We inspect road and rail culverts, fly and drive the machines ourselves, and pay for their repairs.
We need a set of two: a caged inspection quadcopter and a floating four-wheel crawler, each with a tilting camera and lamps.

1. 150 sets a year. Works cost aim: 5,500 euros a set, with tooling spread over three years.
2. Quadcopter: at most 440 mm across, 240 mm high and 1.6 kg ready to fly. At least 8 minutes in the air with its lamps lit.
3. It bumps walls at up to 1.5 m/s. The blades must touch nothing and the cage must survive.
4. Crawler: at most 360 mm long, 340 mm wide, 290 mm high and 5 kg, with 35 mm of ground clearance. It drives at 0.4 m/s, climbs 30 degrees, and works for an hour with lamps lit.
5. The crawler must float, and stay dry inside if briefly held under 0.4 m of water.
6. We lower it by its handle (125 N, backwards and up) and pull it straight up out of silt (125 N). If it falls on its side, 100 N acts sideways at camera height.
7. In a 600 mm pipe the crawler must see the wall all round while standing still. Both cameras must tilt from straight up to straight down.
8. Light: 8,000 lm in the air, 3,500 lm steady on the ground.
9. Guards, propellers and packs are changed on site with hand tools. No pack change may open a sealed electronics space.
10. Use our four-cell 14.8 V packs: 151 x 33 x 39.5 mm, 5 Ah, 480 g (air); 134 x 43 x 25 mm, 4 Ah, 350 g (ground).
11. The maker may be a small firm with an assembly bench and ordinary suppliers: casting, printing, sheet metal, machining, moulding, welding, extrusion, routing and electronics.

The designer's answer:

**What the culvert asks of each machine**

At 1.4 kg the quadcopter hovers on 13.7 N, or 3.4 N a rotor. A 127 mm propeller sweeps 0.0127 m², so the ideal power is 36 W a rotor, 146 W in all. At about 45% overall efficiency that is 325 W. Lamps and electronics add some 75 W, so the pack gives 400 / 14.8 = 27 A. A bump at 1.5 m/s carries ½ × 1.4 × 1.5² = 1.6 J.

The crawler at its 5 kg limit weighs 49 N. A 30 degree slope asks 49 × 0.5 × 0.067 / 4 = 0.41 N m a wheel. Skidding round on concrete asks more: 12.3 N × 0.8 × 0.067 = 0.66 N m.

**Choices that the size limits settle**

| Question | Taken | Alternative | Why it loses |
|---|---|---|---|
| Cage | ten flat ribs halved into a flat ring | one moulded basket | a large tool for 150 a year, and one broken bar scraps the basket |
| Steering | skid | steered wheels | a 134 x 72 tyre turned 30 degrees reaches 29 mm further out each side: 360 mm wide against 340 |
| Looking round | panning turret | turn the whole crawler | it could not stand still to look, and in a 600 mm pipe its tyres would climb the wall |
| Crawler's pack | sealed box on the deck | inside the hull | each change would open ten screws and the main seal |
| Plastic bodies | sintered, except hull and deck | tools for all | some twenty tools against the cost aim |

**A cage made from sheet**

The guard ring is 390 mm across and 3 mm thick. Each 2 mm rib slides into it from outside, and two elastic cords in the ribs' hooks hold all ten. A broken rib comes out without tools.

The frame plate, 2.5 mm thick, lies 7 mm below the ring. Four aluminium posts join the two at the motors, so the motor screws clamp metal and plate but no creeping plastic. Braces 15 mm wide run from the motors to the diagonal ribs, where the blade tips pass 7 mm inside.

Ring, ribs and plate are phenolic laminate. It is much cheaper than carbon-epoxy and does not screen the antennas inside the cage. It is also weaker and far less stiff, which decides the bump check below.

**Rotors, pack and flying camera**

Bought 2306 motors drive the propellers directly. They give 0.05 N m in hover and 0.10 N m at the controller's limit of 20.5 A each, so thrust can reach twice the weight, as is usual. A 15 degree lean needs only 4%, but at a limit of 13.5 A thrust could rise by no more than about 30%, and the quadcopter might fall on someone.

The pack slides into a cradle under the frame. The blades pass its wall by 4.3 mm, so a yoke closes the cradle's mouth against sideways swing.

The camera hangs between two uprights ahead of the body. Its 85 g (estimated) at no more than 20 mm off the axis needs 0.017 N m; the micro servo is rated at 0.12.

**A hull that floats and drives**

Hull and deck enclose about 3.9 litres (152 mm wide, 97 mm high, 263 mm mean length), and the foam-filled tyres about 1.8. That exceeds 5 kg of water.

Each wheel has a 28 mm planetary gearmotor, 1.0 N m rated, 1.8 peak. At 70 rpm a 67 mm radius gives 0.49 m/s. The tyre's middle lies between the axle's two bearings, so they carry no overhung wheel. The axle slides on the motor's flatted shaft, which keeps wheel loads off the gearbox.

The seam has a foam gasket squeezed from 3 to 1.9 mm. At 0.2 N/mm over 888 mm it pushes back with 178 N, or 18 N a screw.

**A turret that lifts out wired**

A gearmotor turns the turret through 18 and 54 teeth. At the 1.3 N m peak the tooth force is 1.3 / 0.027 = 48 N. A slip ring inside the hollow spindle allows endless turning, and it has no flange, so it leaves with the turret.

The head tilts on two sealed pivots. Its 160 g (estimated) at 10 mm needs 0.016 N m plus the drag of two lip seals, still to be measured, against 0.08 rated. An Oldham disc lets the servo stand 1 mm off the axis.

**Lamps as heaters**

Both machines use one lamp board. In the air a finned sink stands behind each, in the rotors' draught. On the crawler an aluminium bar leads the heat through the sealed deck to a plate inside, or down the turret's cheek. Thermistors turn the lamps down.

**How the pieces are made at 150 a year**

| Pieces | Material | Process and what it asks |
|---|---|---|
| Hull, deck | ASA | moulded with slides; 3 mm walls, 0.6 degrees of draft |
| Covers, brackets, cradle, handle, turret, head front, pack box | PA12 | sintered; open shapes that let powder out, paint where sealed |
| Ring, ribs, frame plate | phenolic laminate | routed; cutter radii in inside corners |
| Flanges, housings, posts, sleeves, head rear | aluminium 6061-T6 | turned, some milled, anodised |
| Axles, spindle, pivots | stainless steel 303 | turned; flats, sockets or slots added |
| Pan gear, pinion | acetal, brass | turned, hobbed |
| Tilt coupling | acetal | turned, milled |
| Tray, pan bracket, heat plates | aluminium 5052-H32 | laser-cut, flat |
| Lamp sinks | aluminium 6063-T6 | sawn from bar or finned extrusion |
| Gaskets | foam | laser-cut |
| Lamp potting | cast polyurethane | poured round board and plug |
| Wheel hexagons | aluminium 6061-T6 | sawn from hexagon bar, reamed, cross-drilled |
| Lamp, power and control boards | FR4 | etched, reflowed |

Motors, servos, cameras, radios, bearings, seals, connectors, tyres and rims are bought.

**Leads and connectors**

The quadcopter's pack plugs into a 90 A connector at the rear of the body. Thrust of twice the weight from a nearly empty pack, at 3.3 V a cell, takes (325 × 2^1.5 + 75) / 13.2 = 75 A, too much for a 60 A one. Every air pack needs the matching plug, and pack and leads have to be tested at that current. The crawler's two power leads pass its box lid in silicone seals and end in a sealed plug on the deck. The lid stays on its pack, so every ground pack needs one, with both sealed plugs. Every deck lead has a service loop, so it is plugged while the deck is held 100 mm above the hull.

**Assembly and site repairs**

Quadcopter: motors and posts on the frame plate, cradle, body tray and boards, then ring, nose, camera, lamps and cover; propellers, ribs and pack last. Crawler: drive units and tray into the hull, turret and pan drive into the deck, deck onto the gasket, then handle, pack box and wheels.

On site, the quadcopter's pack leaves after its plugs and strap. The crawler's needs two plugs and two screws. A propeller has one nut.

**Check against the brief**

1. Cost: not costed; quotes for pieces and bought units, the hours of assembly, and the tools spread over 450 sets have to be added up against 5,500 euros. Only two moulded bodies, sintering without tools, laminate sheet and one shared lamp board serve it.
2. Quadcopter size: met, 390 x 214 mm. Mass: 1.4 kg budgeted against 1.6, without the stronger cage and cradle; to be weighed with them. Flight: 5 Ah × 0.8 / 27 A = 8.9 minutes; to be tested. Eight minutes allow 30 A, which by the same sums lifts 1.5 kg, so the remedies may add only 0.1 kg.
3. Bump at 1.5 m/s: **missed**. Stopping 1.6 J within the 7 mm blade gap takes a 450 N peak. On one rib, 30 mm from the ring, that gives 450 × 30 / 85 mm³ = 160 MPa at its 16 x 2 mm root, before counting the 8 x 2 mm neck at its slot; the laminate bears about 100. Carbon-epoxy would bear that at the root, but cut to the same outlines its neck, of 8² × 2 / 6 = 21 mm³, could see 450 × 30 / 21 = 640 MPa, more than the 500 or so that such sheet bears. So the remedy is carbon-epoxy with a deeper joint between rib and ring, at more cost; the joint has to be worked out, and the cage needs its own test. Carbon can also screen the antennas inside the cage, so the radio's range has to be tested with it. I would not release the laminate frame for flight near walls.
4. Crawler size: met, 324 x 302 x 260 mm. Clearance: met, 40.5 mm under the bearing housings. Mass: 4.0 kg budgeted, nearer 4.5 by adding up the pieces; met, to be weighed. Speed: met, 0.49 m/s. Slope: met on torque; grip to be tested. An hour: the pack allows 3.2 A mean, and the lamps at 4,000 lm take some 1.5 of it; to be tested.
5. Floating: met by volume, 5.7 litres against 5 kg, but only while the tyres keep water out, as hull and deck alone carry 3.9 kg. Rims and tyres must be bought without vent holes, and the crawler tested afloat. Dryness: hull, pack box and camera head to be tested at 6.5 kPa, for 0.4 + 0.26 m of water at the tyres' foot; missed in the turret, which is open below and whose tilt servo has no seal of its own. It needs a servo sealed for that depth; those are mostly larger, and with barely 1 mm free behind this one, tower and cheek may have to grow. Afloat, the deck lamps are awash, so they are potted.
6. Handle: its 9 mm bow sees at most 125 × 72 / 4 / 71.6 = 31 MPa straight up, against about 48; inserts and the backward pull are to be tested. Fall: 100 N at 85 mm above the deck loads the upper pan bearing with 100 × 104.5 / 11 = 950 N, about its static rating. A fall may dent it; to be tested, and if the turret then turns roughly, its bearings must be larger or stand further apart.
7. View: tilt met, 180 degrees on both. All round: endless pan shows the wall, but missed for the strip that the crawler itself hides. No camera on board can see through the hull, so I ask the buyer: may that strip be viewed over the bow, from a stop before it?
8. Light: 4 × 2,500 = 10,000 lm in the air, 4,000 lm steady on the ground; temperatures to be tested.
9. Site repairs: met for ribs, propellers and packs. A broken guard ring also needs only hand tools, but ribs, nose, lamps and cover come off first.
10. Packs: met; both have 2.5 mm to swell.

Another trade-off: a potted lamp is replaced together with its lead.

Another danger remains in the quadcopter. A hard side knock could swing the pack towards the blades, and a cut pack burns: the cradle must be stiffened until the swing stays within the 4.3 mm, which has to be worked out and tested, and adds some grams.

The model that follows doesn't have the stronger cage, the stiffer cradle or the sealed servo yet. Cage, cradle and the test at 75 A hold up the quadcopter's release, and the sealed servo the crawler's.

design.py (build123d, millimetres) builds the pieces and their assembly, and ends with product, the parts list, where each made piece names the folder of its shop programs. Its other words: bodies: what moves as one, the first standing still; joins: how the copies of a body hold; joints: a tree, each at 0 in the pose drawn; holds_by: the pair that keeps a setting, or hand, or load; couples: gears, screws, belts and cables; rolls: how it runs on the floor; cables: drawn only; order: each copy with the way it comes from, and how far; show: about six seconds of the product at work; along: threaded on before the wire is fixed; yearly: how many are made in a year; spec: the ratings, loads, sizes and flows of such a product; turn: leaves its place by turning; drives: what moves each axis; tools: tool points with their payload; balances: it walks, flies, swims or balances. Part 1 of 5:

FILE: design.py
"""Caged inspection quadcopter and floating four-wheel crawler, each with a tilting camera and lamps."""

import math
from functools import cache

from build123d import *


# ---- Shared sizes ----
CLEAR = {2: 2.4, 2.5: 2.9, 3: 3.4, 6: 6.4}  # clearance holes by thread
PILOT_D, PILOT_DEEP = 1.7, 5.6  # for 2.2 mm thread-forming screws in PA12
LEAD = 0.4  # lead-in chamfer of seats and shaft ends
TIGHT, SINTER_PLAY = 0.01, 0.4  # bearing seats in aluminium are N7; what goes into a sintered hole has this play
BOARD_T, BOARD_CORNER = 1.6, 1.5
LAMP_L, LAMP_W = 31, 17
LAMP_HOLES = [(-12.7, -5.8), (12.7, 5.8)]
LAMP_LEDS = [(x, y) for x in (-7, -0.5) for y in (-3.25, 3.25)]
LAMP_PLUG_AT, LAMP_LEAD_D = (11.5, -2.6), 2.2
LAMP_LEAD = (LAMP_PLUG_AT[0] + 5.5, LAMP_PLUG_AT[1], BOARD_T + 2.7)
EMITTER_W, CHIP_X, BALLAST_Y, SENSOR_Y = 5, 3.6, (3.25, -5.45), -1.2
BALLAST_SIZE, SENSOR_SIZE = (1.6, 3.2, 0.9), (0.9, 1.6, 0.5)  # chips of size 1206 and 0603 on their solder
POT_T, POT_COVER, POT_SLEEVE, POT_DROOP, POT_WELL_D = 1.6, 1, 3, 0.7, 4.8  # clear resin over the crawler's lamp boards, their plugs and the ends of their leads
POT_OUTLET = (LAMP_LEAD[0] + POT_SLEEVE, LAMP_LEAD[1], LAMP_LEAD[2] - POT_DROOP)
SINK_W, SINK_L, SINK_H, SINK_BASE, FIN_T, FINS, PAD_T = 18, 12, 24, 3, 1.2, 5, 0.5
SINK_WINDOW, MOULDED_WINDOW = (SINK_W + SINTER_PLAY, SINK_L + SINTER_PLAY), (SINK_W + 0.6, SINK_L + 0.3)  # more play on the sawn length
XT90_W, XT90_H, XT90_SCREWS, XT90_FLANGE = 21, 10.5, 13.5, 2.5  # XT90E-M panel socket
BALANCE = (20, 13, 6)  # JST XH, five poles
SEALED_BALANCE = (26, 10, 9)  # the crawler's, shut by its blind mate
FOAM_T, FOAM_GAP, POCKET_DEEP = 1.5, 1, 7  # foam as sold and as fitted
POCKET, SEALED_POCKET = ((plug[1] + 2 * FOAM_GAP, plug[2] + 2 * FOAM_GAP) for plug in (BALANCE, SEALED_BALANCE))
STRAP_W, STRAP_T, STUD_D = 8, 1.5, 4
SWELL, CRADLE_PAD, HOLDER_PAD, MOUTH_FLARE = 2.5, (8, 30, 1.8), (80, 30, 3.5), 0.6  # room for a pack to swell, which soft foam takes up
RADIO, RADIO_HOLES = (78, 30, 15), [(x, y) for x in (-33, 33) for y in (-11, 11)]

# ---- Drone: x ahead, y to its left, z up from the middle of the guard ring ----
HOVER_AT, HOVER_YAW = (-362, -110, 525), 26
CAGE_R, RING_W, RING_T, RIB_T = 195, 7, 3, 2
RIB_ANGLES = [side * a for a in (19.5, 45, 90, 135, 157.5) for side in (1, -1)]
HALVING_R, NECK_R, JAW_R, RELIEF_R = 185, 193, 177, 1.05  # ribs and ring are halved into each other
SLOT_PLAY = 0.02  # a push fit: the slots are cut to the measured sheet
TIE_D, TIE_R, TIE_Z, HOOK_HALF = 3, 82.9, 95, 1.65
RIB_EDGE = [(NECK_R, 0), (NECK_R, 5, 15), (198, 69, 62), (136, 105, 125), (92, 107.5, 38), (76, 100, 9), (76, 89.5, 2.5), (88, 89.5, 1.5), (88, TIE_Z - HOOK_HALF, 1.5),
            (81, TIE_Z - HOOK_HALF, 1.5), (81, TIE_Z + HOOK_HALF, 1.5), (95, 99.5, 20), (133, 97, 110), (189.5, 64, 54), (188, 20, 24), (JAW_R, 6, 3)]
SPOKE_W, RAIL_Y, NOSE_RAIL_Y, NOSE_GAP = 5, 44.5, 56, 56.5
BRACE_W = 15  # from a motor's post to the ring: it keeps the rib there from swinging into the propeller
MOTOR_X, MOTOR_Y, MOTOR_BOLT_R = 80, 87, 8  # the blades' tips clear the ribs by 7 and the cradle by 4.3
MOTORS = [(MOTOR_X, MOTOR_Y), (-MOTOR_X, -MOTOR_Y), (MOTOR_X, -MOTOR_Y), (-MOTOR_X, MOTOR_Y)]
MOTOR_HOLES = [(MOTOR_BOLT_R * math.cos(math.radians(a)), MOTOR_BOLT_R * math.sin(math.radians(a))) for a in (45, 135, 225, 315)]  # a 2306's four M3 on a 16 circle
FRAME_TOP, FRAME_T, ARM_W, PAD_R = -8.5, 2.5, 14, 15
FRAME_UNDER = FRAME_TOP - FRAME_T
FRAME_X, FRAME_HALF, FRAME_WINDOWS, FRAME_WINDOW_HALF = (-118, 34), 27, [(-110, -70), (-62, -32)], 17
POST_D, POST_FOOT_D, POST_FOOT, POST_H = 8, 22, 2, -RING_T / 2 - FRAME_TOP
KEY_HOLE_D, KEY_PAD_R = 4, 12.5  # a key reaches each motor screw through the guard ring
BELL_D, BELL_END, PROP_D, PROP_PITCH, PROP_HUB = 27.5, 16, 127, 76, 7
BLADE = [(5, 7, 2.4), (15, 12, 1.6), (30, 15, 1.2), (45, 13, 0.9), (57, 8.5, 0.7), (PROP_D / 2 - 0.1, 3, 0.5)]  # radius, chord, thickness
SKIN = 1.5  # wall of the drone's sintered pieces
COVER_REAR, COVER_HALF, COVER_FOOT, COVER_TOP = -135, 36.5, -4.5, 45
COVER_PLAN = [(COVER_REAR, 28, 8), (-68, 28, 12), (-42, COVER_HALF, 12), (35, COVER_HALF, 8), (42, 29, 8), (57, 29, 8)]
STEP_FRONT, STEP_HALF, STEP_TOP = 72, 20, 30
HUMP_X, HUMP_HALF, HUMP_TOP, HUMP_AXIS = -21, 57, 53.5, 20
LOUVRE_HALF, LOUVRE_FIRST, LOUVRE_PITCH, LOUVRES = 26, 3, 5, 7
VENT_FIRST, VENT_PITCH, VENT_W, VENT_Y, VENTS = -35, 2.6, 1.2, (11, 24), 19
ROOF_PAD, BEAD_Z, SIDE_BOSSES = ((-102, -79), (-6.5, 6.5), 3), (3.5, 7), [(-36, 35), (-36, -35)]
COVER_WELLS, WELL_FLOOR = [(-50, 22), (-50, -22)], 39.5
COVER_LUGS, LUG_TOP = [(49, 32.5), (49, -32.5)], 2
SOCKET_Z, USB_Z = 25, 10
PANEL_HALF, PANEL_TOP, PANEL_TONGUE, PANEL_PLAY = 18, 33, (2, 4), 0.3  # the sockets' panel stands on the tray, and the cover slides down over it
WHIPS = [((-47, side * 8, 42), (-0.25, side * 0.5, 0.85)) for side in (1, -1)]
TRAY_FLOOR, TRAY_PAD, TRAY_WINDOW = -7.3, -6, ((-28, 30), (-10, 10))
TAIL_VENTS, TAIL_VENT_Y = [(-102, -88), (-85, -71), (-61, -49)], 22  # the rear rotors draw air from the roof's vents over radio and power board, and out here
STACK, STACK_Z, DAMPER_H = [(x, y) for x in (-15.25, 15.25) for y in (-15.25, 15.25)], -3, 8  # 30.5 square
CAPACITOR_D, CAPACITOR_L, CAPACITOR_PITCH, CAPACITOR_X, CAPACITOR_Z = 10, 16, 5, -30, -1.8  # it lies behind the speed controller, across its supply pads
SADDLE = (12, 11, 2.5)  # the capacitor is bedded in it with silicone
POWER_AT, POWER, POWER_HOLES = (-87, 0, -1), (78, 36), [(x, y) for x in (-35.5, 35.5) for y in (-14.5, 14.5)]
POWER_SOCKETS = {"inlet": (35, 0), "lamp 1": (27, 14), "lamp 2": (12, 14), "lamp 3": (27, -14), "lamp 4": (12, -14), "computer": (-4, 14), "camera": (-3, -14),
                 "flight": (-20.5, -14), "radio": (-22, 14)}
POWER_LEADS = (5.4, 1.75)  # pitch and bore of the soldered supply leads
SHELF_POSTS, SHELF_Z, SHELF_T = [(-106, 22), (-106, -22), (42, 16), (42, -16)], 18, 1.6
DRONE_RADIO_X, COMPUTER, COMPUTER_LIFT = -75, (62, 44), 4
COMPUTER_HOLES = [(x, y) for x in (-27.5, 27.5) for y in (-18.5, 18.5)]
DRONE_PACK, DRONE_STRAP_Z, STRAP_REACH = (151, 33, 39.5), -45, 7
CRADLE_REAR, CRADLE_FRONT, CRADLE_HALF, CRADLE_UNDER, CRADLE_GUSSET = -119, 33, (DRONE_PACK[1] + SWELL) / 2 + SKIN, -53, 11
CRADLE_SCREWS = [(x, y) for x in (-113, -66, 29) for y in (-22, 22)]
YOKE_L, YOKE_HALF, YOKE_LUG, YOKE_LUG_END, YOKE_DEEP = 11, 22.5, 24, -37, 5  # a yoke round the cradle's mouth keeps a side knock from swinging the pack into the blades
PACK_LEADS_Y = -11  # both leads pass the guard ring in one window, right of its rear spoke, so the plug drops through with the pack
SLOT_FIRST, SLOT_PITCH, SLOT_W, SLOT_LEAN, SLOTS = -110, 13.8, 7.5, 30, 11
NOSE_REAR, NOSE_TOP, NOSE_SCREWS = 82, 9, [(88, NOSE_RAIL_Y), (88, -NOSE_RAIL_Y)]
BAR_BACK, BAR_FACE, BAR_HALF, BAR_Z, BEZEL_T = 155, 169, 56, -11.5, 3
BAR_PAD = ((BAR_BACK + 3, BAR_FACE - 2), (BAR_Z - 4, BAR_Z + 4), 2)
STEREO, STEREO_LENSES = (11, 102, 18), (-21, 43)
BEZEL_SCREWS = [(y, BAR_Z + dz) for y in (-50, -5, 23) for dz in (12, -12)]
TILT_X, TILT_Z, FOOT_SCREWS = 146, 48, (138, 148)
BOX_BACK, BOX_FACE, BOX_HALF, BOX_LOW, BOX_HIGH, LID_BACK, LENS_Z = -14, 12, 20, -26, 15, -23, -4
BOX_LUGS = [(y, z) for y in (-21, 21) for z in (18, -30)]
HOOD_BLEND, CHIN_Z, CHIN_L = 3, (-32.5, -29.5), 5
MODULE_X, MODULE_SCREWS = 1, (LENS_Z + 12, LENS_Z - 12)
RECORDER_X, RECORDER_Z, RECORDER_HOLES = -17, -7, [(-12.75, -12.75), (12.75, 12.75)]
RECORDER_PAD, RECORDER_PAD_T, CARD_HALF, CARD_END = ((-18, 18), (-21, 14)), 5, 7, 2  # a gap pad spreads the recorder's heat over the lid
SERVO_TOP, SERVO_EAR, SERVO_SCREWS, SERVO_LEAD = -45, -37.5, (8.5, -19.5), (0, -24)
EYE_IN, EYE_OUT, HORN_D, HORN_HOLES = -46.5, -52, 19, 7
TILT_SEAT, TILT_SEAT_DRILL = (7.03, 3.5), 6.8  # drilled and reamed after sintering
BARREL_D, BARREL_IN, BARREL_OUT, UPRIGHT_EDGE = 13, 28, 60.5, 1.2
LAMP_AT, LAMP_YAW, LAMP_LEAN, LAMP_FOOT, LAMP_BOSS, LAMP_SCREWS = (154, 87), 38, 30, 2, 4.5, [(-8.5, 8), (-8.5, -8)]
LAMP_TAB, LAMP_TAB_WINDOW = ((-13, 15), (-13, 13)), ((-2, 8), (-8, 8))  # it holds the lamps and their plugs 5 inside the ring's edge
SINK_RISE, ARM_TIE_AT, RAIL_TIE_X = 0.7, 64, 110
WALL_TIE_Y = 44
LAMP_FACE = Plane((5 - 9.5 * math.sin(math.radians(LAMP_LEAN)), 0, 3 + 9.5 * math.cos(math.radians(LAMP_LEAN))), x_dir=(0, 1, 0),
                  z_dir=(math.cos(math.radians(LAMP_LEAN)), 0, math.sin(math.radians(LAMP_LEAN))))

# ---- Crawler: it faces -y ----
TYRE_R, TYRE_W, CARCASS_R, TREAD_PITCHES, HALF_TRACK, HALF_BASE = 67, 72, 63.5, 18, 115, 95
BEAD_R, RIM_R, RIM_HALF = 39, 43, 32  # 2.8 inch rim
HULL_HALF, HULL_END, KEEL_END, KEEL_Z, SEAM_Z, DECK_Z, WALL = 76, 146, 113, 42, 105, 139, 3
BOW = [(KEEL_END, KEEL_Z), (HULL_END, 100)]
SLOPE = [(HULL_END, 107), (118, DECK_Z)]
POD_IN, POD_BROW, POD_BACK, POD_LAMP = 43, 125, 122, (59.5, 115.5)
DRAFT = math.tan(math.radians(0.6))  # of hull, deck and rims
CORNER_R, ROOT_R = 1.6, 0.8  # the inside corners of hull and deck, and the roots of their ribs and bosses
GASKET_T, GASKET_GAP = 3, 1.9  # closed-cell EPDM sponge as sold and as fitted: it pushes back with 0.2 N a mm of seam
COLUMN_D, COLLAR_D, COLLAR_END = 11.6, 6.6, 102  # the deck's collars locate it in the hull and limit the gasket's squeeze
CROSS_RIB_Y, CROSS_RIB_T = 134.5, 2.2  # they keep the seam shut across bow and stern
CORD_D, SQUEEZED, PAD_H = 2, 1.5, 7  # O-rings, and the drive units' pads
INSERT_BOSS, INSERT_DEEP = 8.4, 7.5  # round the M3 inserts beside the O-rings
DECK_SCREWS, DECK_SCREW_Z = [(x, y) for x in (-70, 70) for y in (-118, -59, 0, 59, 118)], 135
FLANGE_D, SPIGOT_D, ORING_SEAT_D = 53, 32, 37.2  # drive units and pan housing
BOLT_R, GEARBOX_BOLT_R = 23, 11
BOLTS = [(BOLT_R * math.cos(math.radians(a)), BOLT_R * math.sin(math.radians(a))) for a in (45, 135, 225, 315)]
GEARBOX_BOLTS = [(GEARBOX_BOLT_R * math.cos(math.radians(a)), GEARBOX_BOLT_R * math.sin(math.radians(a))) for a in (0, 90, 180, 270)]
GEARBOX_D, GEARBOX_L, GEARBOX_SHAFT = 28, 72, 6
FLANGE_T, FLANGE_IN, FLANGE_OUT, FLANGE_WEB = 4, 4, 3, 4
HOUSING_FOOT, HOUSING_D, HOUSING_L = 6, 24, 41.5
WHEEL_BEARING, SEAL_W = (8, 16, 5), 4  # 688, and the width of all lip seals
BEARING_IN, BEARING_OUT, SEAL_AT, AXLE_START, HUB_AT = 106, 117, 124, 93.5, 130  # from the hull's middle
AXLE_HEAD_D, AXLE_L, AXLE_CENTRE, SHAFT_FLAT = 13, 56.5, 1.8, 0.5
HUB_BORE, HUB_AF, HUB_L, HUB_CHAMFER, RIM_WEB = 6, 12, 8, 0.3, 4  # 12 mm wheel hexagon
TRAY, TRAY_Z, TRAY_T, TRAY_SCREWS = (112, 152), 49, 2, [(x, y) for x in (-49, 49) for y in (-68, 68)]
CONTROL_Y, CONTROL, CONTROL_HOLES, STANDOFF_H = 5, (108, 74), [(x, y) for x in (-49, 49) for y in (-32, 32)], 8
CONTROL_SOCKETS = {"wheel 1": (33, -32), "wheel 2": (-33, -32), "wheel 3": (33, 32), "wheel 4": (-33, 32), "pan": (-13, -32), "eye": (15, -32), "turret": (0, -22), "radio": (-1, 32),
                   "inlet": (49, 14), "lamp 1": (50, -20), "lamp 2": (50, -10), "lamp 3": (-50, -20), "lamp 4": (-50, -10), "button": (-50, 4), "leak": (-50, 17),
                   "home": (-32, 1)}
CONTROL_HOLE_D, HULL_RADIO_Y, LEAK_Y, DRAIN, DRAIN_Z = 3.2, 60, -70, (0, 95), KEEL_Z + 3.5
EYE_Z, EYE_SIZE, EYE_T, EYE_SCREWS = 122, (31, 35), 5, [(-7.5, 12), (7.5, 12), (0, -12.5)]
EYE_LEAD, EYE_BOSS_Z = (0, -131), 115  # a boss under the slope, for the seal of the driving camera's lead
STUD_RING, RING_GROOVE = (7, 1.5), 1.15
PLUG_INSERT = (8, 6.8)  # hole and length of a short M6 heat-set insert
PLUG_FLANGE, PLUG_WELL_D = (17, 3), 18  # the test plug bears on a seat 3 wide round its O-ring
PLATE_T, PLATE_POST, SINK_SCREW = 1.5, (30, 72), 8  # a plate under each deck lamp's sink gives its heat to the hull's air
STUD_GROOVE_D, SOCKET_PILOT = STUD_RING[0] + 2 * STUD_RING[1] + 0.8, 7.6
INLET_D, INLET_FLAT, INLET_STUD, INLET_CUPS, INLET_PITCH = 13, 5.3, 10, 14, 4.8  # the sealed power socket: M13 x 1 with a flat
INLET_FLANGE, INLET_NOSE, INLET_BORE, INLET_CATCH, INLET_TOP = (19.5, 2.5), (14, 11), 11, (0.4, 7), 26  # its plug stays below the top of the pack's box
INLET_RING, INLET_GROOVE_D, INLET_BOSS_D, INLET_PLAY = (INLET_D, STUD_RING[1]), INLET_D + 2 * STUD_RING[1] + 0.8, 21, 0.3
BUTTON_AT, RODS, DECK_SOCKET = (50, -108), [(65.5, 45), (-65.5, 45)], (45, 51)
BREATHER_AT, BREATHER_STUD, PANEL_HOLE_D = (-44, 52), 10, 12.2  # a membrane vent behind the turret, so that the cooling hull sucks no water past its seals
HOLDER_Y, HOLDER_X, HOLDER_HALF, HOLDER_H, HOLDER_LUGS = 87, (-71, 66), 24, 32, [(x, y) for x in (-22, 22) for y in (-28.5, 28.5)]
CRAWLER_PACK, CRAWLER_POCKET_Z = (134, 43, 25), 24.5
HOLDER_ROOM, HOLDER_END = (CRAWLER_PACK[1] + 1, CRAWLER_PACK[2] + SWELL), 2.5
MOUTH_HALF, MOUTH_H, MOUTH_L = 25.5, HOLDER_ROOM[1] + 2 * WALL, 8  # a rim round the holder's mouth bears the lid's gasket
LID_X, LID_T, LID_INSET, LID_COLLAR, LID_EAR_D = HOLDER_X[1] + GASKET_GAP, 6, 0.3, 2, 10  # its collars locate the lid and limit the gasket's squeeze
LID_SCREWS, LID_PAD = [(-29.5, 24), (29.5, 8)], (38, 20, 1.5)  # the lid fits one way up only
LID_PLAY = 0.6  # of the collars in their seats and of the screws in their holes
PACK_END = LID_X - LID_PAD[2]
LID_LEAD_Z, LID_LEADS_Y, BALANCE_LEAD_Y = 21, (-6, 4), 13
PACK_LEAD, BALANCE_LEAD = (3.6, 6), (2.6, 4.5)  # each lead, and the reamed bore of its seal
MEMBRANE, MEMBRANE_SEAT, MEMBRANE_HOLE_D = (10, 0.3), (11, 1), 4
HANDLE_Z, HANDLE_HALF, HANDLE_RISE, HANDLE_LEAN, HANDLE_LEG_X, HANDLE_BOW_D = 122, 37, 31, 20, 24, 9
HANDLE_SCREWS, HANDLE_EAR = [(-33, 115.5), (33, 115.5)], (8.4, 5)  # into blind inserts
BASE_SCREWS, BASE_FLOOR, BASE_SEAT, BASE_WELL_D = [(-21, 134), (21, 134)], 116, 127, 7.6  # two feet of the handle's base are screwed into pockets in the stern's slope
PAN_Y, PAN_ANGLE = -12, 30
PAN_BEARING, PAN_UPPER, PAN_LOWER, PAN_HOUSING_L = (17, 26, 5), -11, -22, 23  # 6803; heights from the deck
SPINDLE_D, SPINDLE_LAND, SPINDLE_TOP, SPINDLE_END, SPINDLE_BOLT_R = 34, 20, 6, -41, 13.5
SPINDLE_BOLTS = [(SPINDLE_BOLT_R * math.cos(math.radians(a)), SPINDLE_BOLT_R * math.sin(math.radians(a))) for a in (0, 90, 180, 270)]
MODULE, GEAR_TEETH, PINION_TEETH, GEAR_FACE, BACKLASH = 1, 54, 18, 6, 0.1
MESH_PLAY = 0.15  # the centres stand open, so that flanks and tips stay clear wherever the bracket settles on its screws
GEAR_CENTRES = MODULE * (GEAR_TEETH + PINION_TEETH) / 2 + MESH_PLAY
GEAR_HUB_D, GEAR_HUB_L, GEAR_NOSE, GEAR_AF, PINION_HUB_D, PINION_HUB_L, PINION_BORE = 26, 7, 2, 15, 12, 8, 4
HOME_AT, HOME_MAGNET, HOME_STUD = (-21, 0), (4, 6), 12  # the gear's magnet is over the Hall switch when the turret looks ahead
BRACKET_Z, BRACKET_T, BRACKET_POSTS = -44, 2.5, [(32, 14), (-32, 14), (26, -40), (-26, -40)]
PAN_MOTOR_HOLES = [(-7.5, -GEAR_CENTRES), (7.5, -GEAR_CENTRES)]
SLIP_D, SLIP_L, SLIP_STUB, SLIP_Z, SLIP_BUSH_D = 12.4, 23, 7, -48, 15.2
TURRET_WALL = 2
TURRET_R, TURRET_HALF, TURRET_FOOT, TURRET_SKIRT, TURRET_WAIST, TURRET_EDGE, HEAD_Z = 65, 32, 1, 10, 42, 8, 85
FORK_HALF, FORK_MOUTH, FORK_Z, FORK_FLAT = 26, 32, 64, 20
CHEEK_LAMP_X, CHEEK_LAMP_LEAN, CHANNEL_HALF, CHANNEL_DEEP = 42, 45, 8, 4
CHEEK_SINK_L, CHEEK_MITRE, CHEEK_SINK_AT = 85, 40, -2
FLOOR_Z, FLOOR_T, FLOOR_SCREWS = 3, 3, [(x, y) for x in (-52.5, 52.5) for y in (-27.5, 27.5)]
TOWER_SCREWS, FLOOR_RIB_W, FLOOR_RIB_H = [(46.5, 0), (57.5, 0)], 5, 12
LINK_3, LINK_8, LINK_Y = (26, 9, 7), (26, 12, 10), (30, 42)  # sealed plug pairs on the turret's floor
SLEEVE_D, SLEEVE_L, SLEEVE_COLLAR, SLEEVE_SEAT = 18.6, 11, (21.5, 1), 9.5
PIVOT_START, PIVOT_COLLAR, PIVOT_LAND, PIVOT_L, PIVOT_AF, PIVOT_BORE, PIVOT_SLOT = 18.5, 3.5, 12, 20, 10.5, 4.5, (2.5, 2.8)
HEAD_LEAD_D, BORE_SEAL_AT = 2.6, 1  # a seal round the head's lead shuts one pivot's bore, a blind plug the other's
OLDHAM_D, OLDHAM_TONGUE, OLDHAM_L, OLDHAM_SLOT, OLDHAM_PLAY = 7.8, 2.6, 5, 3.2, 0.04
FLAT_SERVO_X, FLAT_SERVO_EAR, FLAT_SERVO_SCREWS = 45, 49.5, (8, -20.5)
HEAD_R, HEAD_HALF, HEAD_EDGE, SNOUT_Y, HEAD_LENS, HEAD_RANGER, HEAD_PAD = 24, 25, 10, -28, 5, -9, -16
SNOUT_EDGE = 1.2
HEAD_SCREWS = [(x, z) for x in (-13.5, 13.5) for z in (-15, 15)]
SENSOR_T, GAP_PAD, GAP_PAD_FITTED = 8, (16, 14, 1.5), 1.2  # the camera's back lies on the aluminium half
HEAD_BORE, HEAD_BORE_DEEP, HEAD_SCREW_SEAT, HEAD_SCREW_WELL = 10.5, 4, 4, 5

CUT = Mode.SUBTRACT
ON = (Align.CENTER, Align.CENTER, Align.MIN)
UP, DOWN = (0, 0, 1), (0, 0, -1)


# ---- Sketch and feature helpers ----
def outline(corners):
    """A face through corners (x, y) or (x, y, radius)."""
    points, runs = [Vector(*c[:2]) for c in corners], []
    for k, (corner, here) in enumerate(zip(corners, points)):
        back, on = (points[k - 1] - here).normalized(), (points[(k + 1) % len(points)] - here).normalized()
        if len(corner) > 2:
            half = math.radians(back.get_angle(on)) / 2
            reach, crown = corner[2] / math.tan(half), corner[2] / math.sin(half) - corner[2]
            runs.append([here + back * reach, here + (back + on).normalized() * crown, here + on * reach])
        else:
            runs.append([here])
    edges = []
    for run, following in zip(runs, runs[1:] + runs[:1]):
        edges += [Edge.make_three_point_arc(*run)] if len(run) > 1 else []
        edges += [Edge.make_line(run[-1], following[0])] if (run[-1] - following[0]).length > 1e-6 else []
    face = Face(Wire(edges))
    return face if face.normal_at().Z > 0 else -face


def both_sides(corners):
    """The corners, then their mirror images across the first axis."""
    return [*corners, *((c[0], -c[1], *c[2:]) for c in reversed(corners) if c[1])]


def both_ends(corners):
    """The corners, then their mirror images across the second axis."""
    return [*corners, *((-c[0], *c[1:]) for c in reversed(corners) if c[0])]


def strip(a, b, width, mode=Mode.ADD):
    """In a sketch: a round-ended bar between two centres."""
    run = Vector(*b) - Vector(*a)
    with Locations((Vector(*a) + Vector(*b)) / 2):
        SlotCenterToCenter(run.length, width, rotation=math.degrees(math.atan2(run.Y, run.X)), mode=mode)


def block(x, y, z, mode=Mode.ADD):
    with Locations((min(x), min(y), min(z))):
        Box(abs(x[1] - x[0]), abs(y[1] - y[0]), abs(z[1] - z[0]), align=Align.MIN, mode=mode)


def rod(d, start, way, length, mode=Mode.ADD):
    with Locations(Plane(start, z_dir=way)):
        Cylinder(d / 2, length, align=ON, mode=mode)


def posts(places, d, z0, z1, mode=Mode.ADD):
    with Locations([(x, y, z0) for x, y in places]):
        Cylinder(d / 2, z1 - z0, align=ON, mode=mode)


def tapered(places, d, z0, z1, way=1, mode=Mode.ADD):
    """Posts or cores with draft: d wide at z0, and growing (1) or shrinking (-1) toward z1."""
    with Locations([Plane((x, y, z0), z_dir=(0, 0, z1 - z0)) for x, y in places]):
        Cone(d / 2, d / 2 + way * DRAFT * abs(z1 - z0), abs(z1 - z0), align=ON, mode=mode)


def turned(profile, mode=Mode.ADD):
    """Revolves corners (radius, z) about z."""
    revolve(Plane.XZ * outline(profile), Axis.Z, mode=mode)


def across(corners, x0, x1, mode=Mode.ADD):
    """Extrudes corners (y, z) along x."""
    extrude(Plane.YZ.offset(x0) * outline(corners), x1 - x0, dir=(1, 0, 0), mode=mode)


def sideways(corners, y0, y1, mode=Mode.ADD):
    """Extrudes corners (x, z) along y."""
    extrude(Plane.XZ.offset(-y0) * outline(corners), y1 - y0, dir=(0, 1, 0), mode=mode)


def upright(corners, z0, z1, mode=Mode.ADD):
    extrude(Plane.XY.offset(z0) * outline(corners), z1 - z0, dir=UP, mode=mode)


def oblong(x, y, radius):
    return [(x[0], y[0], radius), (x[1], y[0], radius), (x[1], y[1], radius), (x[0], y[1], radius)]


def on_slope(line, z):
    """The plane of a hull's end between two corners (y, z), with its origin at that height."""
    (y0, z0), (y1, z1) = line
    return Plane((0, y0 + (y1 - y0) * (z - z0) / (z1 - z0), z), x_dir=(-1, 0, 0), z_dir=(0, z1 - z0, y0 - y1))


def teeth(count):
    """The face of an involute spur gear, 20 degrees, with a tooth on +x."""
    pitch = MODULE * count / 2
    base, tip, root = pitch * math.cos(math.radians(20)), pitch + MODULE, pitch - 1.25 * MODULE
    roll = lambda r: math.sqrt((r / base) ** 2 - 1) - math.acos(base / r) if r > base else 0
    half = lambda r: (math.pi * MODULE / 2 - BACKLASH) / (2 * pitch) + roll(pitch) - roll(r)
    polar = lambda r, a: Vector(r * math.cos(a), r * math.sin(a))
    low, step, edges = max(base, root), 2 * math.pi / count, []
    for a in (k * step for k in range(count)):
        for side in (-1, 1):
            edges.append(Edge.make_three_point_arc(*(polar(r, a + side * half(r)) for r in (low, (low + tip) / 2, tip))))
            edges += [Edge.make_line(polar(root, a + side * half(low)), polar(low, a + side * half(low)))] if low > root else []
        edges.append(Edge.make_three_point_arc(polar(tip, a - half(tip)), polar(tip, a), polar(tip, a + half(tip))))
        edges.append(Edge.make_three_point_arc(polar(root, a + half(low)), polar(root, a + step / 2), polar(root, a + step - half(low))))
    return Face(Wire.combine(edges)[0])


# ---- Standard parts ----
@cache
def make_screw(kind, d, length):
    wide, high = {"cap": (1.5 * d + 1, d), "button": (1.9 * d, 0.55 * d), "pan": (2 * d, 0.8 * d), "tapping": (4.2, 1.8), "sunk": (2.24 * d, 0.62 * d)}[kind]
    r, tip = d / 2, (0.2, 0.8 * d) if kind == "tapping" else (0.38 * d, 0.12 * d)
    head = {"cap": [(r, 0), (wide / 2, 0), (wide / 2, 0.9 * high), (0.45 * wide, high), (0, high)],
            "button": [(r, 0), (wide / 2, 0), (wide / 2, 0.15 * high), (0.37 * wide, 0.72 * high), (0.24 * wide, high), (0, high)],
            "sunk": [(r, -high), (wide / 2, 0), (0, 0)]}.get(kind, [(r, 0), (wide / 2, 0), (wide / 2, 0.45 * high), (0.31 * wide, high), (0, high)])
    with BuildPart() as screw:
        turned([(0, -length), (tip[0], -length), (r, tip[1] - length), *head])
        with BuildSketch(Plane.XY.offset(head[-1][1])):
            if kind in ("pan", "tapping"):
                Rectangle(d, 0.25 * d)
                Rectangle(0.25 * d, d)
            else:
                RegularPolygon(0.4 * d if kind == "cap" else d / 3, 6, major_radius=False)
        extrude(amount=-0.6 * high, mode=CUT)
    return screw.part


@cache
def make_grub(d, length):
    with BuildPart() as grub:
        turned([(0, -length), (0.38 * d, -length), (d / 2, 0.12 * d - length), (d / 2, 0), (0, 0)])
        with BuildSketch():
            RegularPolygon(d / 4, 6, major_radius=False)
        extrude(amount=-0.4 * d, mode=CUT)
    return grub.part


@cache
def make_ring(bore, outside, z0, z1):
    """Inserts, washers, dampers and inner rings."""
    with BuildPart() as ring:
        turned([(bore / 2, z0), (outside / 2, z0), (outside / 2, z1), (bore / 2, z1)])
    return ring.part


@cache
def make_outer_ring(shield, outside, width):
    r, edge = outside / 2, (shield + 2 * outside) / 6
    with BuildPart() as ring:
        turned([(shield / 2, 0.3), (edge, 0.3), (edge, 0), (r, 0), (r, width), (edge, width), (edge, width - 0.3), (shield / 2, width - 0.3)])
    return ring.part


@cache
def make_lip_seal(bore, outside, width):
    """Its open side, along z, faces the water and is packed with grease."""
    r, wide = bore / 2, outside / 2
    with BuildPart() as seal:
        turned([(r, width - 1), (r, width), (r + 0.7, width), (r + 1.2, 1.2), (wide - 1, 1.2), (wide - 1, width), (wide, width), (wide, 0), (r + 0.5, 0)])
    return seal.part


@cache
def make_nut(d, flats, high, collar=0):
    with BuildPart() as nut:
        with BuildSketch():
            RegularPolygon(flats / 2, 6, major_radius=False)
        extrude(amount=high)
        if collar:
            with Locations((0, 0, high)):
                Cone(0.47 * flats, 0.4 * flats, collar, align=ON)
        Hole(d / 2)
    return nut.part


@cache
def make_dowel(d, length):
    with BuildPart() as dowel:
        Cylinder(d / 2, length, align=ON)
        chamfer(dowel.edges().filter_by(GeomType.CIRCLE), 0.1 * d)
    return dowel.part


@cache
def make_o_ring(bore, thick):
    with BuildPart() as ring:
        Torus((bore + thick) / 2, thick / 2)
    return ring.part


@cache
def make_circlip(groove, band, thick):
    r = groove / 2 + band
    with BuildPart() as clip:
        with BuildSketch():
            Circle(r)
            strip((r - 0.2, -1.6), (r - 0.2, 1.6), 3)
            Circle(groove / 2, mode=CUT)
            Rectangle(2 * r, 0.8, align=(Align.MIN, Align.CENTER), mode=CUT)
        extrude(amount=thick)
    return clip.part


def cord(corners, d):
    """An endless round cord along a closed outline."""
    path = outline(corners).outer_wire()
    with BuildPart() as loop:
        with BuildSketch(Plane(path @ 0, z_dir=path % 0)):
            Circle(d / 2)
        sweep(path=path)
    return loop.part


# ---- Bought units of both machines ----
@cache
def make_lamp_plug():
    with BuildPart() as plug:
        block((-3, 3), (-5, 5), (0, 5.5))
        block((3, 5.5), (-4, 4), (0.5, 5))
        block((-1, 3), (-1.8, 1.8), (4.8, 5.5), CUT)
        with Locations((-4, 0)), GridLocations(0, 2, 1, 3):
            Box(2, 0.6, 0.6, align=ON)
    return plug.part


@cache
def make_xt90_socket():
    with BuildPart() as socket:
        upright(oblong((-17, 17), (-6.5, 6.5), 5), 0, XT90_FLANGE)
        block((-XT90_W / 2, XT90_W / 2), (-XT90_H / 2, XT90_H / 2), (-8, 0))
        posts([(-5.5, 0), (5.5, 0)], 5, -11, -8)
        block((-9, 9), (-4, 4), (-4.5, XT90_FLANGE), CUT)
        posts([(-XT90_SCREWS, 0), (XT90_SCREWS, 0)], CLEAR[2], 0, XT90_FLANGE, CUT)
    return socket.part


@cache
def make_xt90_plug():
    w, h = XT90_W / 2, XT90_H / 2
    with BuildPart() as plug:
        upright([(-w, -h), (w - 2.5, -h), (w, -1.5), (w, 1.5), (w - 2.5, h), (-w, h)], 0, 10)
        block((-9, 9), (-4 - TIGHT, 4 + TIGHT), (-7, 0))
    return plug.part


@cache
def make_balance_plug(size):
    with BuildPart() as plug:
        Box(*size)
    return plug.part


@cache
def make_pocket_liner(pocket):
    with BuildPart() as liner:
        Box(POCKET_DEEP, *pocket)
        Box(POCKET_DEEP, *(size - 2 * FOAM_T for size in pocket), mode=CUT)
    return liner.part


@cache
def make_pad(long, wide, thick):
    with BuildPart() as pad:
        Box(long, wide, thick, align=ON)
    return pad.part


@cache
def make_lead_seal(lead, hole):
    """Its bore, 0.4 under the round lead, is drawn stretched; without a lead it is a blind plug, with all its squeeze outside."""
    return make_ring(lead, hole + (0.4 if lead else 0.8), 0, LEAD_SEAL_L)


@cache
def make_pack(size):
    with BuildPart() as pack:
        Box(*size, align=ON)
        fillet(pack.edges(), 2.5)
    return pack.part


@cache
def make_strap(half):
    """Silicone strap across a pack's end, at x = 0; its eyes go over two studs."""
    end, out = STRAP_REACH + 6, half + STRAP_T
    with BuildPart() as strap:
        upright(both_sides([(-STRAP_T, out, STRAP_T), (end, out), (end, half), (0, half)]), -STRAP_W / 2, STRAP_W / 2)
        rod(STUD_D, (STRAP_REACH, -out, 0), (0, 1, 0), 2 * out, CUT)
    return strap.part


def studs(x, half, z):
    """Mushroom studs for the strap, one on each side wall."""
    for side in (1, -1):
        rod(STUD_D, (x, side * (half - 1), z), (0, side, 0), STRAP_T + 1.2)
        rod(7, (x, side * (half + STRAP_T + 0.2), z), (0, side, 0), 2)


@cache
def make_radio():
    with BuildPart() as radio:
        upright(oblong((-RADIO[0] / 2, RADIO[0] / 2), (-RADIO[1] / 2, RADIO[1] / 2), 3), 0, RADIO[2])
        with Locations((0, 0, RADIO[2])), GridLocations(1, 4, 1, 6):
            Box(56, 2, 4, mode=CUT)
        posts(RADIO_HOLES, 2, 0, 5, CUT)
    return radio.part


def board(size, holes, d):
    with BuildPart() as bare:
        with BuildSketch():
            RectangleRounded(*size, BOARD_CORNER)
            with Locations(holes):
                Circle(d / 2, mode=CUT)
        extrude(amount=BOARD_T)
    return bare.part


@cache
def make_lamp_board():
    return board((LAMP_L, LAMP_W), LAMP_HOLES, CLEAR[2])


@cache
def make_lamp_potting():
    """Poured round a lamp board's face, its mated plug and its lead's jacket; only the emitters' faces and the screws' seats stay bare."""
    plug = Pos(*LAMP_PLUG_AT, BOARD_T) * make_lamp_plug()
    room, run = plug.bounding_box(), Vector(POT_OUTLET) - Vector(LAMP_LEAD)
    with BuildPart() as potting:
        upright(oblong((room.min.X + POT_COVER, POT_OUTLET[0]), (room.min.Y - POT_COVER, room.max.Y + POT_COVER), POT_COVER), BOARD_T - POT_COVER, room.max.Z + POT_COVER)
        fillet(potting.edges().group_by(Axis.Z)[-1], 0.8)
        with BuildSketch(Plane.XY.offset(BOARD_T)):
            RectangleRounded(LAMP_L, LAMP_W, BOARD_CORNER)
            with Locations([(x + math.copysign(POT_WELL_D / 2, x), y + math.copysign(POT_WELL_D / 2, y)) for x, y in LAMP_HOLES]):
                RectangleRounded(2 * POT_WELL_D, 2 * POT_WELL_D, POT_WELL_D / 2, mode=CUT)
            with Locations(LAMP_LEDS):
                Rectangle(EMITTER_W, EMITTER_W, mode=CUT)
        extrude(amount=POT_T)
        block((-LAMP_L / 2, LAMP_L / 2), (-LAMP_W, LAMP_W), (0, BOARD_T), CUT)
        add(plug, mode=CUT)
        with Locations([(CHIP_X, y, BOARD_T) for y in BALLAST_Y]):
            Box(*BALLAST_SIZE, align=ON, mode=CUT)
        with Locations((CHIP_X, SENSOR_Y, BOARD_T)):
            Box(*SENSOR_SIZE, align=ON, mode=CUT)
        rod(LAMP_LEAD_D, Vector(LAMP_LEAD) - run / 2, run, 2 * run.length, CUT)
    return potting.part


def sink_section():
    """Corners (x, z) of the aluminium profile, its face at z = 0."""
    pitch, corners = (SINK_W - FIN_T) / (FINS - 1), []
    for x in (k * pitch - SINK_W / 2 for k in range(FINS)):
        corners += [(x, -SINK_BASE, 1), (x, -SINK_H, 0.4), (x + FIN_T, -SINK_H, 0.4), (x + FIN_T, -SINK_BASE, 1)]
    return [(SINK_W / 2, 0, 0.4), (-SINK_W / 2, 0, 0.4), *corners[1:-1]]


@cache
def make_raked_sink():
    """Its fins lie level behind the drone's leaning lamp, in the air that the rotor draws."""
    half, shift = SINK_L / 2, SINK_H * math.tan(math.radians(LAMP_LEAN))
    with BuildPart() as sink:
        sideways(sink_section(), -half - 1, half + shift + 1)
        across([(-half, 0), (shift - half, -SINK_H), (shift + half, -SINK_H), (half, 0)], -SINK_W, SINK_W, Mode.INTERSECT)
    return sink.part


@cache
def make_lamp_sink():
    """Square bar, sealed into a window of the deck: it leads a lamp's heat through the wall to its plate."""
    with BuildPart() as sink:
        block((-SINK_W / 2, SINK_W / 2), (-SINK_L / 2, SINK_L / 2), (-SINK_L, 0))
        rod(3, (0, -SINK_L / 2, -SINK_SCREW), (0, 1, 0), SINK_L, CUT)
    return sink.part


@cache
def make_cheek_sink():
    """Square bar that hangs down a cheek of the turret, with a lamp on its mitred end."""
    half = SINK_L / 2
    rise = half * math.tan(math.radians(CHEEK_MITRE))
    with BuildPart() as sink:
        sideways([(-half, rise), (-half, -CHEEK_SINK_L), (half, -CHEEK_SINK_L), (half, -rise)], -half, half)
    return sink.part


@cache
def make_power_board():
    with BuildPart() as bare:
        add(board(POWER, POWER_HOLES, CLEAR[2]))
        with Locations(POWER_SOCKETS["inlet"]), GridLocations(0, POWER_LEADS[0], 1, 2):
            Hole(POWER_LEADS[1] / 2)
    return bare.part


@cache
def make_control_board():
    return board(CONTROL, CONTROL_HOLES, CONTROL_HOLE_D)


@cache
def make_module(size, holes, d, parts):
    """A bought board with the room that its parts take."""
    with BuildPart() as module:
        add(board(size, list(holes), d))
        with Locations((0, 0, BOARD_T)):
            Box(parts[0], size[1] - 3, parts[1], align=ON)
    return module.part


@cache
def make_computer():
    with BuildPart() as computer:
        add(make_module(COMPUTER, tuple(COMPUTER_HOLES), CLEAR[2], (44, 5)))
        with Locations((0, 0, BOARD_T + 5)), GridLocations(4.2, 1, 11, 1):
            Box(1.2, 41, 9, align=ON)
    return computer.part


@cache
def make_capacitor():
    """Along z from the end that its leads leave."""
    with BuildPart() as can:
        Cylinder(CAPACITOR_D / 2, CAPACITOR_L, align=ON)
        fillet(can.edges().filter_by(GeomType.CIRCLE), 0.8)
    return can.part

# ---- Drone: cage and frame ----
def halving_slot(mouth, width):
    """In a sketch: a slot along x from its floor at HALVING_R to the mouth, with cutter reliefs at the floor."""
    way = math.copysign(1, mouth - HALVING_R)
    with Locations(((HALVING_R + mouth) / 2, 0)):
        Rectangle(abs(mouth - HALVING_R), width, mode=CUT)
    for side in (1, -1):
        strip((HALVING_R + way * RELIEF_R, 0), (HALVING_R + way * RELIEF_R, side * width / 2), 2 * RELIEF_R, CUT)


@cache
def make_rib():
    with BuildPart() as rib:
        with BuildSketch():
            add(outline(both_sides(RIB_EDGE)[1:]))
            halving_slot(JAW_R - 1, RING_T + SLOT_PLAY)
        extrude(amount=RIB_T)
    return rib.part


@cache
def make_tie():
    return cord([(TIE_R * math.cos(math.radians(a)), TIE_R * math.sin(math.radians(a)), 4) for a in sorted(RIB_ANGLES)], TIE_D)


@cache
def make_arm_tie():
    half, low, high = ARM_W / 2 + 0.6, FRAME_UNDER - 0.6, FRAME_TOP + 0.6
    return cord(both_ends([(half, low, 0.7), (half, high, 0.7), (2.2, -2.5, 2)]), 1.1)


@cache
def make_rail_tie():
    low, high = -RING_T / 2 - 0.6, NOSE_TOP + 0.6
    return cord([(-5.1, low, 0.7), (9, -6, 2), (10.5, -3, 2), (10.5, 5, 2), (5, high, 0.7), (-5.1, high, 0.7)], 1.1)


@cache
def make_wall_tie():
    """Round the nose's cross wall, the ring's bar under it and the lamp leads."""
    low, high = -RING_T / 2 - 0.6, NOSE_TOP + 0.6
    return cord([(6.7, low, 0.7), (6.7, -low, 0.7), (3.1, high, 0.7), (-0.6, high, 0.7), (-7.5, -1, 2), (-7.5, -7, 2)], 1.1)


def lamp_place(side):
    return Pos(LAMP_AT[0], side * LAMP_AT[1]) * Rot(0, 0, side * LAMP_YAW)


@cache
def make_guard_ring():
    mid = CAGE_R - RING_W / 2
    diagonal = HALVING_R * math.sqrt(0.5)
    with BuildPart() as ring:
        with BuildSketch() as plan:
            Circle(CAGE_R)
            Circle(CAGE_R - RING_W, mode=CUT)
            with Locations([Rot(0, 0, angle) * Pos(HALVING_R - 0.5, 0) for angle in RIB_ANGLES]):
                Circle(9.5)
            with Locations((CAGE_R, 0)):
                Rectangle(70, 2 * NOSE_GAP, mode=CUT)
            strip((-mid, 0), (-168, 0), SPOKE_W)
            strip((NOSE_REAR + 3, -MOTOR_Y), (NOSE_REAR + 3, MOTOR_Y), 6)
            for x, y in MOTORS:
                strip((math.copysign(RAIL_Y, x), math.copysign(RAIL_Y, y)), (x, y), SPOKE_W)
                strip((x, y), (math.copysign(diagonal, x), math.copysign(diagonal, y)), BRACE_W)
            for s in (1, -1):
                strip((-RAIL_Y, s * RAIL_Y), (RAIL_Y, s * RAIL_Y), SPOKE_W)
                strip((0, s * RAIL_Y), (0, s * mid), SPOKE_W)
                strip((-RAIL_Y, s * RAIL_Y), (-138, s * 33), 4)
                strip((-138, s * 33), (-168, 0), 4)
                strip((NOSE_SCREWS[0][0], s * NOSE_RAIL_Y), (FOOT_SCREWS[1] + 2, s * NOSE_RAIL_Y), 9)
                strip((FOOT_SCREWS[1], s * (NOSE_GAP + 3)), (180, s * (NOSE_GAP + 3)), 6)
                add(lamp_place(s) * outline(oblong(*LAMP_TAB, 4)))
                add(lamp_place(s) * outline(oblong(*LAMP_TAB_WINDOW, 3)), mode=CUT)
            with Locations(MOTORS):
                Circle(KEY_PAD_R)
            offset(amount=1.5)
            offset(amount=-1.5)  # the cutter's radius in every inside corner
            with Locations([Rot(0, 0, angle) for angle in RIB_ANGLES]):
                halving_slot(CAGE_R + 1, RIB_T + SLOT_PLAY)
        extrude(plan.sketch, RING_T, dir=UP)
        with Locations(RING_HOLES):
            Hole(CLEAR[3] / 2)
        with Locations(RING_LAMP_HOLES):
            Hole(CLEAR[2] / 2)
        with Locations(MOTOR_SCREWS):
            Hole(KEY_HOLE_D / 2)
    return ring.part


RING_HOLES = [*MOTORS, *NOSE_SCREWS, *((x, side * NOSE_RAIL_Y) for x in FOOT_SCREWS for side in (1, -1))]
RING_LAMP_HOLES = [tuple((lamp_place(side) * Pos(*at)).position)[:2] for side in (1, -1) for at in LAMP_SCREWS]
MOTOR_SCREWS = [(x + u, y + v) for x, y in MOTORS for u, v in MOTOR_HOLES]


@cache
def make_frame_plate():
    with BuildPart() as frame:
        with BuildSketch() as plan:
            add(outline(oblong(FRAME_X, (-FRAME_HALF, FRAME_HALF), 6)))
            for at in MOTORS:
                strip((0, 0), at, ARM_W)
            with Locations(MOTORS):
                Circle(PAD_R)
            offset(amount=5)
            offset(amount=-5)
            with Locations(MOTORS):
                Circle(3.5, mode=CUT)  # clears the rotor's circlip
            for window in FRAME_WINDOWS:
                add(outline(oblong(window, (-FRAME_WINDOW_HALF, FRAME_WINDOW_HALF), 6)), mode=CUT)
        extrude(plan.sketch, FRAME_T, dir=UP)
        with Locations(CRADLE_SCREWS + MOTOR_SCREWS):
            Hole(CLEAR[3] / 2)
    return frame.part


@cache
def make_guard_post():
    """Of aluminium, so that the motor's screws clamp nothing that creeps."""
    r, foot = POST_D / 2, POST_FOOT_D / 2
    with BuildPart() as post:
        turned([(0, 0), (foot, 0), (foot, POST_FOOT), (r, POST_FOOT, 1), (r, POST_H - LEAD), (r - LEAD, POST_H), (0, POST_H)])
        Hole(3 / 2)
        with Locations(MOTOR_HOLES):
            Hole(CLEAR[3] / 2)
    return post.part


@cache
def make_stator():
    """Its face is z = 0, and it hangs below."""
    with BuildPart() as stator:
        with BuildSketch():
            for at in MOTOR_HOLES:
                strip((0, 0), at, 5.6)
            Circle(8.5)
        extrude(amount=-4)
        posts([(0, 0)], 9, -13.5, -4)
        with Locations((0, 0, -9.5)), PolarLocations(7.5, 12):
            Box(7.5, 2.6, 6)
        posts([(0, 0)], 4.06, -14, 0, CUT)
        posts([(0, 0)], 7, -1.5, 0, CUT)
        posts(MOTOR_HOLES, 3, -4, 0, CUT)
    return stator.part


@cache
def make_rotor():
    r = BELL_D / 2
    with BuildPart() as rotor:
        turned([(0, -0.4), (3, -0.4), (3, -1.4), (2, -1.4), (2, -13.6), (11.6, -13.6), (11.6, -5), (r, -5), (r, -14.5), (r - 1, -15.5), (6.5, -15.5),
                (6.5, -BELL_END), (2.5, -BELL_END), (2.5, -30.5), (2, -31), (0, -31)])
        with Locations((0, 0, -15)), PolarLocations(9.2, 6):
            Cylinder(2.2, 4, mode=CUT)
    return rotor.part


@cache
def make_propeller(hand):
    """hand 1 turns anticlockwise, seen from above."""
    with BuildPart() as blade:
        for r, chord, thick in BLADE:
            with BuildSketch(Plane.YZ.offset(r)):
                Ellipse(chord / 2, thick / 2, rotation=hand * min(math.degrees(math.atan(PROP_PITCH / (2 * math.pi * r))), 30))
        loft(ruled=True)
    with BuildPart() as propeller:
        Cylinder(6.5, PROP_HUB)
        with Locations((0, 0, -1)), PolarLocations(0, 3):
            add(blade.part)
        Hole(2.52)
    return propeller.part


# ---- Drone: body ----
@cache
def cover_plan(inset):
    with BuildSketch() as plan:
        add(outline(both_sides(COVER_PLAN)))
        if inset:
            offset(amount=-inset)
    return plan.sketch


def step_plan(inset):
    return oblong((40, STEP_FRONT - inset), (inset - STEP_HALF, STEP_HALF - inset), 5 - inset)


def body_prism(inset, z0, z1, mode=Mode.ADD):
    extrude(Pos(0, 0, z0) * cover_plan(inset), z1 - z0, dir=UP, mode=mode)
    upright(step_plan(inset), z0, z1, mode)


def wire_notches():
    """Where the motor, lamp and camera leads pass the joint of tray and cover."""
    ways = [Plane((math.copysign(34, x), math.copysign(34, y), -4), z_dir=(x, y, 0)) for x, y in MOTORS]
    with Locations(*ways, *(Plane((STEP_FRONT - 2, y, -3.5), z_dir=(1, 0, 0)) for y in (-10, 10))):
        Cylinder(3, 14, mode=CUT)


def socket_panel(play, mode):
    """The panel of the pack's and the USB socket, with a tongue on each side that takes the plugs' pull into the cover."""
    half, z = PANEL_HALF + play, (FRAME_TOP, PANEL_TOP + play)
    block((COVER_REAR, COVER_REAR + SOCKET_PILOT), (-half, half), z, mode)
    block((COVER_REAR + PANEL_TONGUE[0] - play, COVER_REAR + PANEL_TONGUE[1] + play), (-half - 2, half + 2), z, mode)


@cache
def make_body_tray():
    with BuildPart() as lip:
        body_prism(SKIN + 0.3, COVER_FOOT - 1, COVER_FOOT + 2)
    with BuildPart() as tray:
        body_prism(0, FRAME_TOP, COVER_FOOT)
        add(lip.part)
        body_prism(2 * SKIN, TRAY_FLOOR, 0, CUT)
        upright(oblong(*TRAY_WINDOW, 4), FRAME_TOP, TRAY_FLOOR, CUT)
        for vent in TAIL_VENTS:
            for side in (1, -1):
                block(vent, (side * TAIL_VENT_Y, side * COVER_HALF), (FRAME_TOP, COVER_FOOT), CUT)
        posts(COVER_LUGS, 7.5, FRAME_TOP, COVER_FOOT)
        posts(CRADLE_SCREWS, 7.5, FRAME_TOP, TRAY_PAD)
        posts(CRADLE_SCREWS, 7.5, TRAY_PAD, 0, CUT)
        posts(STACK, 7.5, FRAME_TOP, STACK_Z)
        posts([(POWER_AT[0] + x, y) for x, y in POWER_HOLES], 5, FRAME_TOP, POWER_AT[2])
        posts(SHELF_POSTS, 5.4, FRAME_TOP, SHELF_Z)
        with Locations((CAPACITOR_X - CAPACITOR_L / 2, 0, TRAY_FLOOR)):
            Box(*SADDLE, align=ON)
        rod(CAPACITOR_D, (CAPACITOR_X, 0, CAPACITOR_Z), (-1, 0, 0), CAPACITOR_L, CUT)
        socket_panel(0, Mode.ADD)
        block((COVER_REAR, COVER_REAR + SOCKET_PILOT), (-XT90_W / 2 - 0.2, XT90_W / 2 + 0.2), (SOCKET_Z - XT90_H / 2 - 0.2, SOCKET_Z + XT90_H / 2 + 0.2), CUT)
        block((COVER_REAR, COVER_REAR + SOCKET_PILOT), (-6.2, 6.2), (USB_Z - 3.2, USB_Z + 3.2), CUT)
        for y in (-XT90_SCREWS, XT90_SCREWS):
            rod(PILOT_D, (COVER_REAR, y, SOCKET_Z), (1, 0, 0), SOCKET_PILOT, CUT)
        block((STEP_FRONT - 2 * SKIN, STEP_FRONT), (-7.2, 7.2), (COVER_FOOT, 4))  # shuts the cover's notch under the camera's cable
        wire_notches()
        posts(COVER_LUGS, 3, FRAME_TOP, COVER_FOOT, CUT)
        posts(CRADLE_SCREWS, CLEAR[3], FRAME_TOP, TRAY_PAD, CUT)
        posts(STACK, 4, FRAME_TOP, STACK_Z, CUT)
        posts([(POWER_AT[0] + x, y) for x, y in POWER_HOLES], PILOT_D, POWER_AT[2] - PILOT_DEEP, POWER_AT[2], CUT)
        posts(SHELF_POSTS, PILOT_D, SHELF_Z - PILOT_DEEP, SHELF_Z, CUT)
    return tray.part


@cache
def make_shelf():
    top = SHELF_Z + SHELF_T
    with BuildPart() as shelf:
        upright(oblong((-111, 46), (-25.5, 25.5), 4), SHELF_Z, top)
        for window in ((-100, -56), (-21, 21)):
            upright(oblong(window, (-16, 16), 4), SHELF_Z, top, CUT)
        posts(COMPUTER_HOLES, 5.4, top, top + COMPUTER_LIFT)
        posts(COVER_WELLS, 6.5, top, WELL_FLOOR)
        posts(COMPUTER_HOLES, PILOT_D, SHELF_Z, top + COMPUTER_LIFT, CUT)
        posts(COVER_WELLS, 3, WELL_FLOOR - 5.5, WELL_FLOOR, CUT)
        posts([*SHELF_POSTS, *((DRONE_RADIO_X + x, y) for x, y in RADIO_HOLES)], CLEAR[2], SHELF_Z, top, CUT)
    return shelf.part


def cover_form(inset):
    """The cover's outside, or with its wall as inset the room within."""
    foot, top = COVER_FOOT - bool(inset), COVER_TOP - inset
    with BuildPart() as hump:
        with BuildSketch(Plane.XZ):
            with BuildLine():
                crown = ThreePointArc((HUMP_X - HUMP_HALF, top - 0.3), (HUMP_X, HUMP_TOP - inset), (HUMP_X + HUMP_HALF, top - 0.3))
                Polyline(crown @ 1, (HUMP_X + HUMP_HALF, HUMP_AXIS), (HUMP_X - HUMP_HALF, HUMP_AXIS), crown @ 0)
            make_face()
        revolve(axis=Axis((0, 0, HUMP_AXIS), (1, 0, 0)))
        split(bisect_by=Plane.XY.offset(top - 2))
    with BuildPart() as step:
        upright(step_plan(inset), foot, STEP_TOP - inset)
        fillet(step.edges().group_by(Axis.Z)[-1], 3 - inset)
    with BuildPart() as form:
        extrude(Pos(0, 0, foot) * cover_plan(inset), top - foot, dir=UP)
        fillet(form.edges().group_by(Axis.Z)[-1], 6 - inset)
        add([hump.part, step.part])
    return form.part


@cache
def make_cover():
    outside, room, proud = cover_form(0), cover_form(SKIN), cover_plan(-0.6)
    with BuildPart() as bead:
        extrude(Pos(0, 0, BEAD_Z[0]) * proud, BEAD_Z[1] - BEAD_Z[0], dir=UP)
        block((SIDE_BOSSES[0][0], STEP_FRONT), (-RAIL_Y, RAIL_Y), BEAD_Z, CUT)
        block((COVER_REAR - 1, COVER_REAR), (-PANEL_HALF - PANEL_PLAY, PANEL_HALF + PANEL_PLAY), BEAD_Z, CUT)
    with BuildPart() as cover:
        add([outside, bead.part])
        posts(COVER_LUGS, 9, COVER_FOOT, LUG_TOP)
        posts(SIDE_BOSSES, 8, COVER_FOOT, BEAD_Z[1] + 0.5)
        add(room, mode=CUT)
        louvres = [(s, LOUVRE_FIRST + k * LOUVRE_PITCH) for s in (1, -1) for k in range(LOUVRES)]
        with BuildSketch(Plane.YZ):
            add([outline([(s * (COVER_HALF + y), z + dz) for y, dz in ((-0.5, 2), (2.5, 1), (2.5, 2), (-0.5, 4.8))]) for s, z in louvres])
        extrude(amount=LOUVRE_HALF, both=True)
        with BuildSketch(Plane.YZ), Locations([(s * (COVER_HALF - 1.4), z + 0.7) for s, z in louvres]):
            Rectangle(3, 1.8)
        extrude(amount=LOUVRE_HALF - 1, both=True, mode=CUT)
        posts(COVER_WELLS, 8, WELL_FLOOR, COVER_TOP - 1)
        posts(COVER_WELLS, 5.4, WELL_FLOOR + 2, HUMP_TOP, CUT)
        posts([*COVER_WELLS, *COVER_LUGS], CLEAR[2], COVER_FOOT, COVER_TOP, CUT)
        with Locations([(VENT_FIRST + k * VENT_PITCH, s * sum(VENT_Y) / 2, COVER_TOP + 0.5) for k in range(VENTS) for s in (1, -1)]):
            Box(VENT_W, VENT_Y[1] - VENT_Y[0], HUMP_TOP - COVER_TOP, align=ON, mode=CUT)
        extrude(Plane.XY.offset(COVER_TOP) * outline(oblong(*ROOF_PAD[:2], 2)), ROOF_PAD[2], taper=15)
        block((COVER_REAR + 1, COVER_REAR + PANEL_TONGUE[1] + 2), (-PANEL_HALF - 4, PANEL_HALF + 4), (0, PANEL_TOP + 2))
        socket_panel(PANEL_PLAY, CUT)
        for start, way in WHIPS:
            rod(6.5, Vector(start) + Vector(way) * 2, way, 8.5)
            rod(3 + SINTER_PLAY, start, way, 14, CUT)
        block((STEP_FRONT - 3, STEP_FRONT), (-7.5, 7.5), (COVER_FOOT, 9), CUT)  # open below, so that the cover lifts off the camera's cable
        wire_notches()
    return cover.part


@cache
def make_usb_socket():
    with BuildPart() as socket:
        block((-6, 6), (-3, 3), (-8, 0))
        with BuildSketch():
            SlotOverall(8.4, 2.6)  # USB-C
        extrude(amount=-6, mode=CUT)
    return socket.part


@cache
def make_whip():
    with BuildPart() as whip:
        turned([(0, 0), (1.5, 0), (1.5, 12), (0.9, 14), (0.9, 54), (0, 54)])
    return whip.part
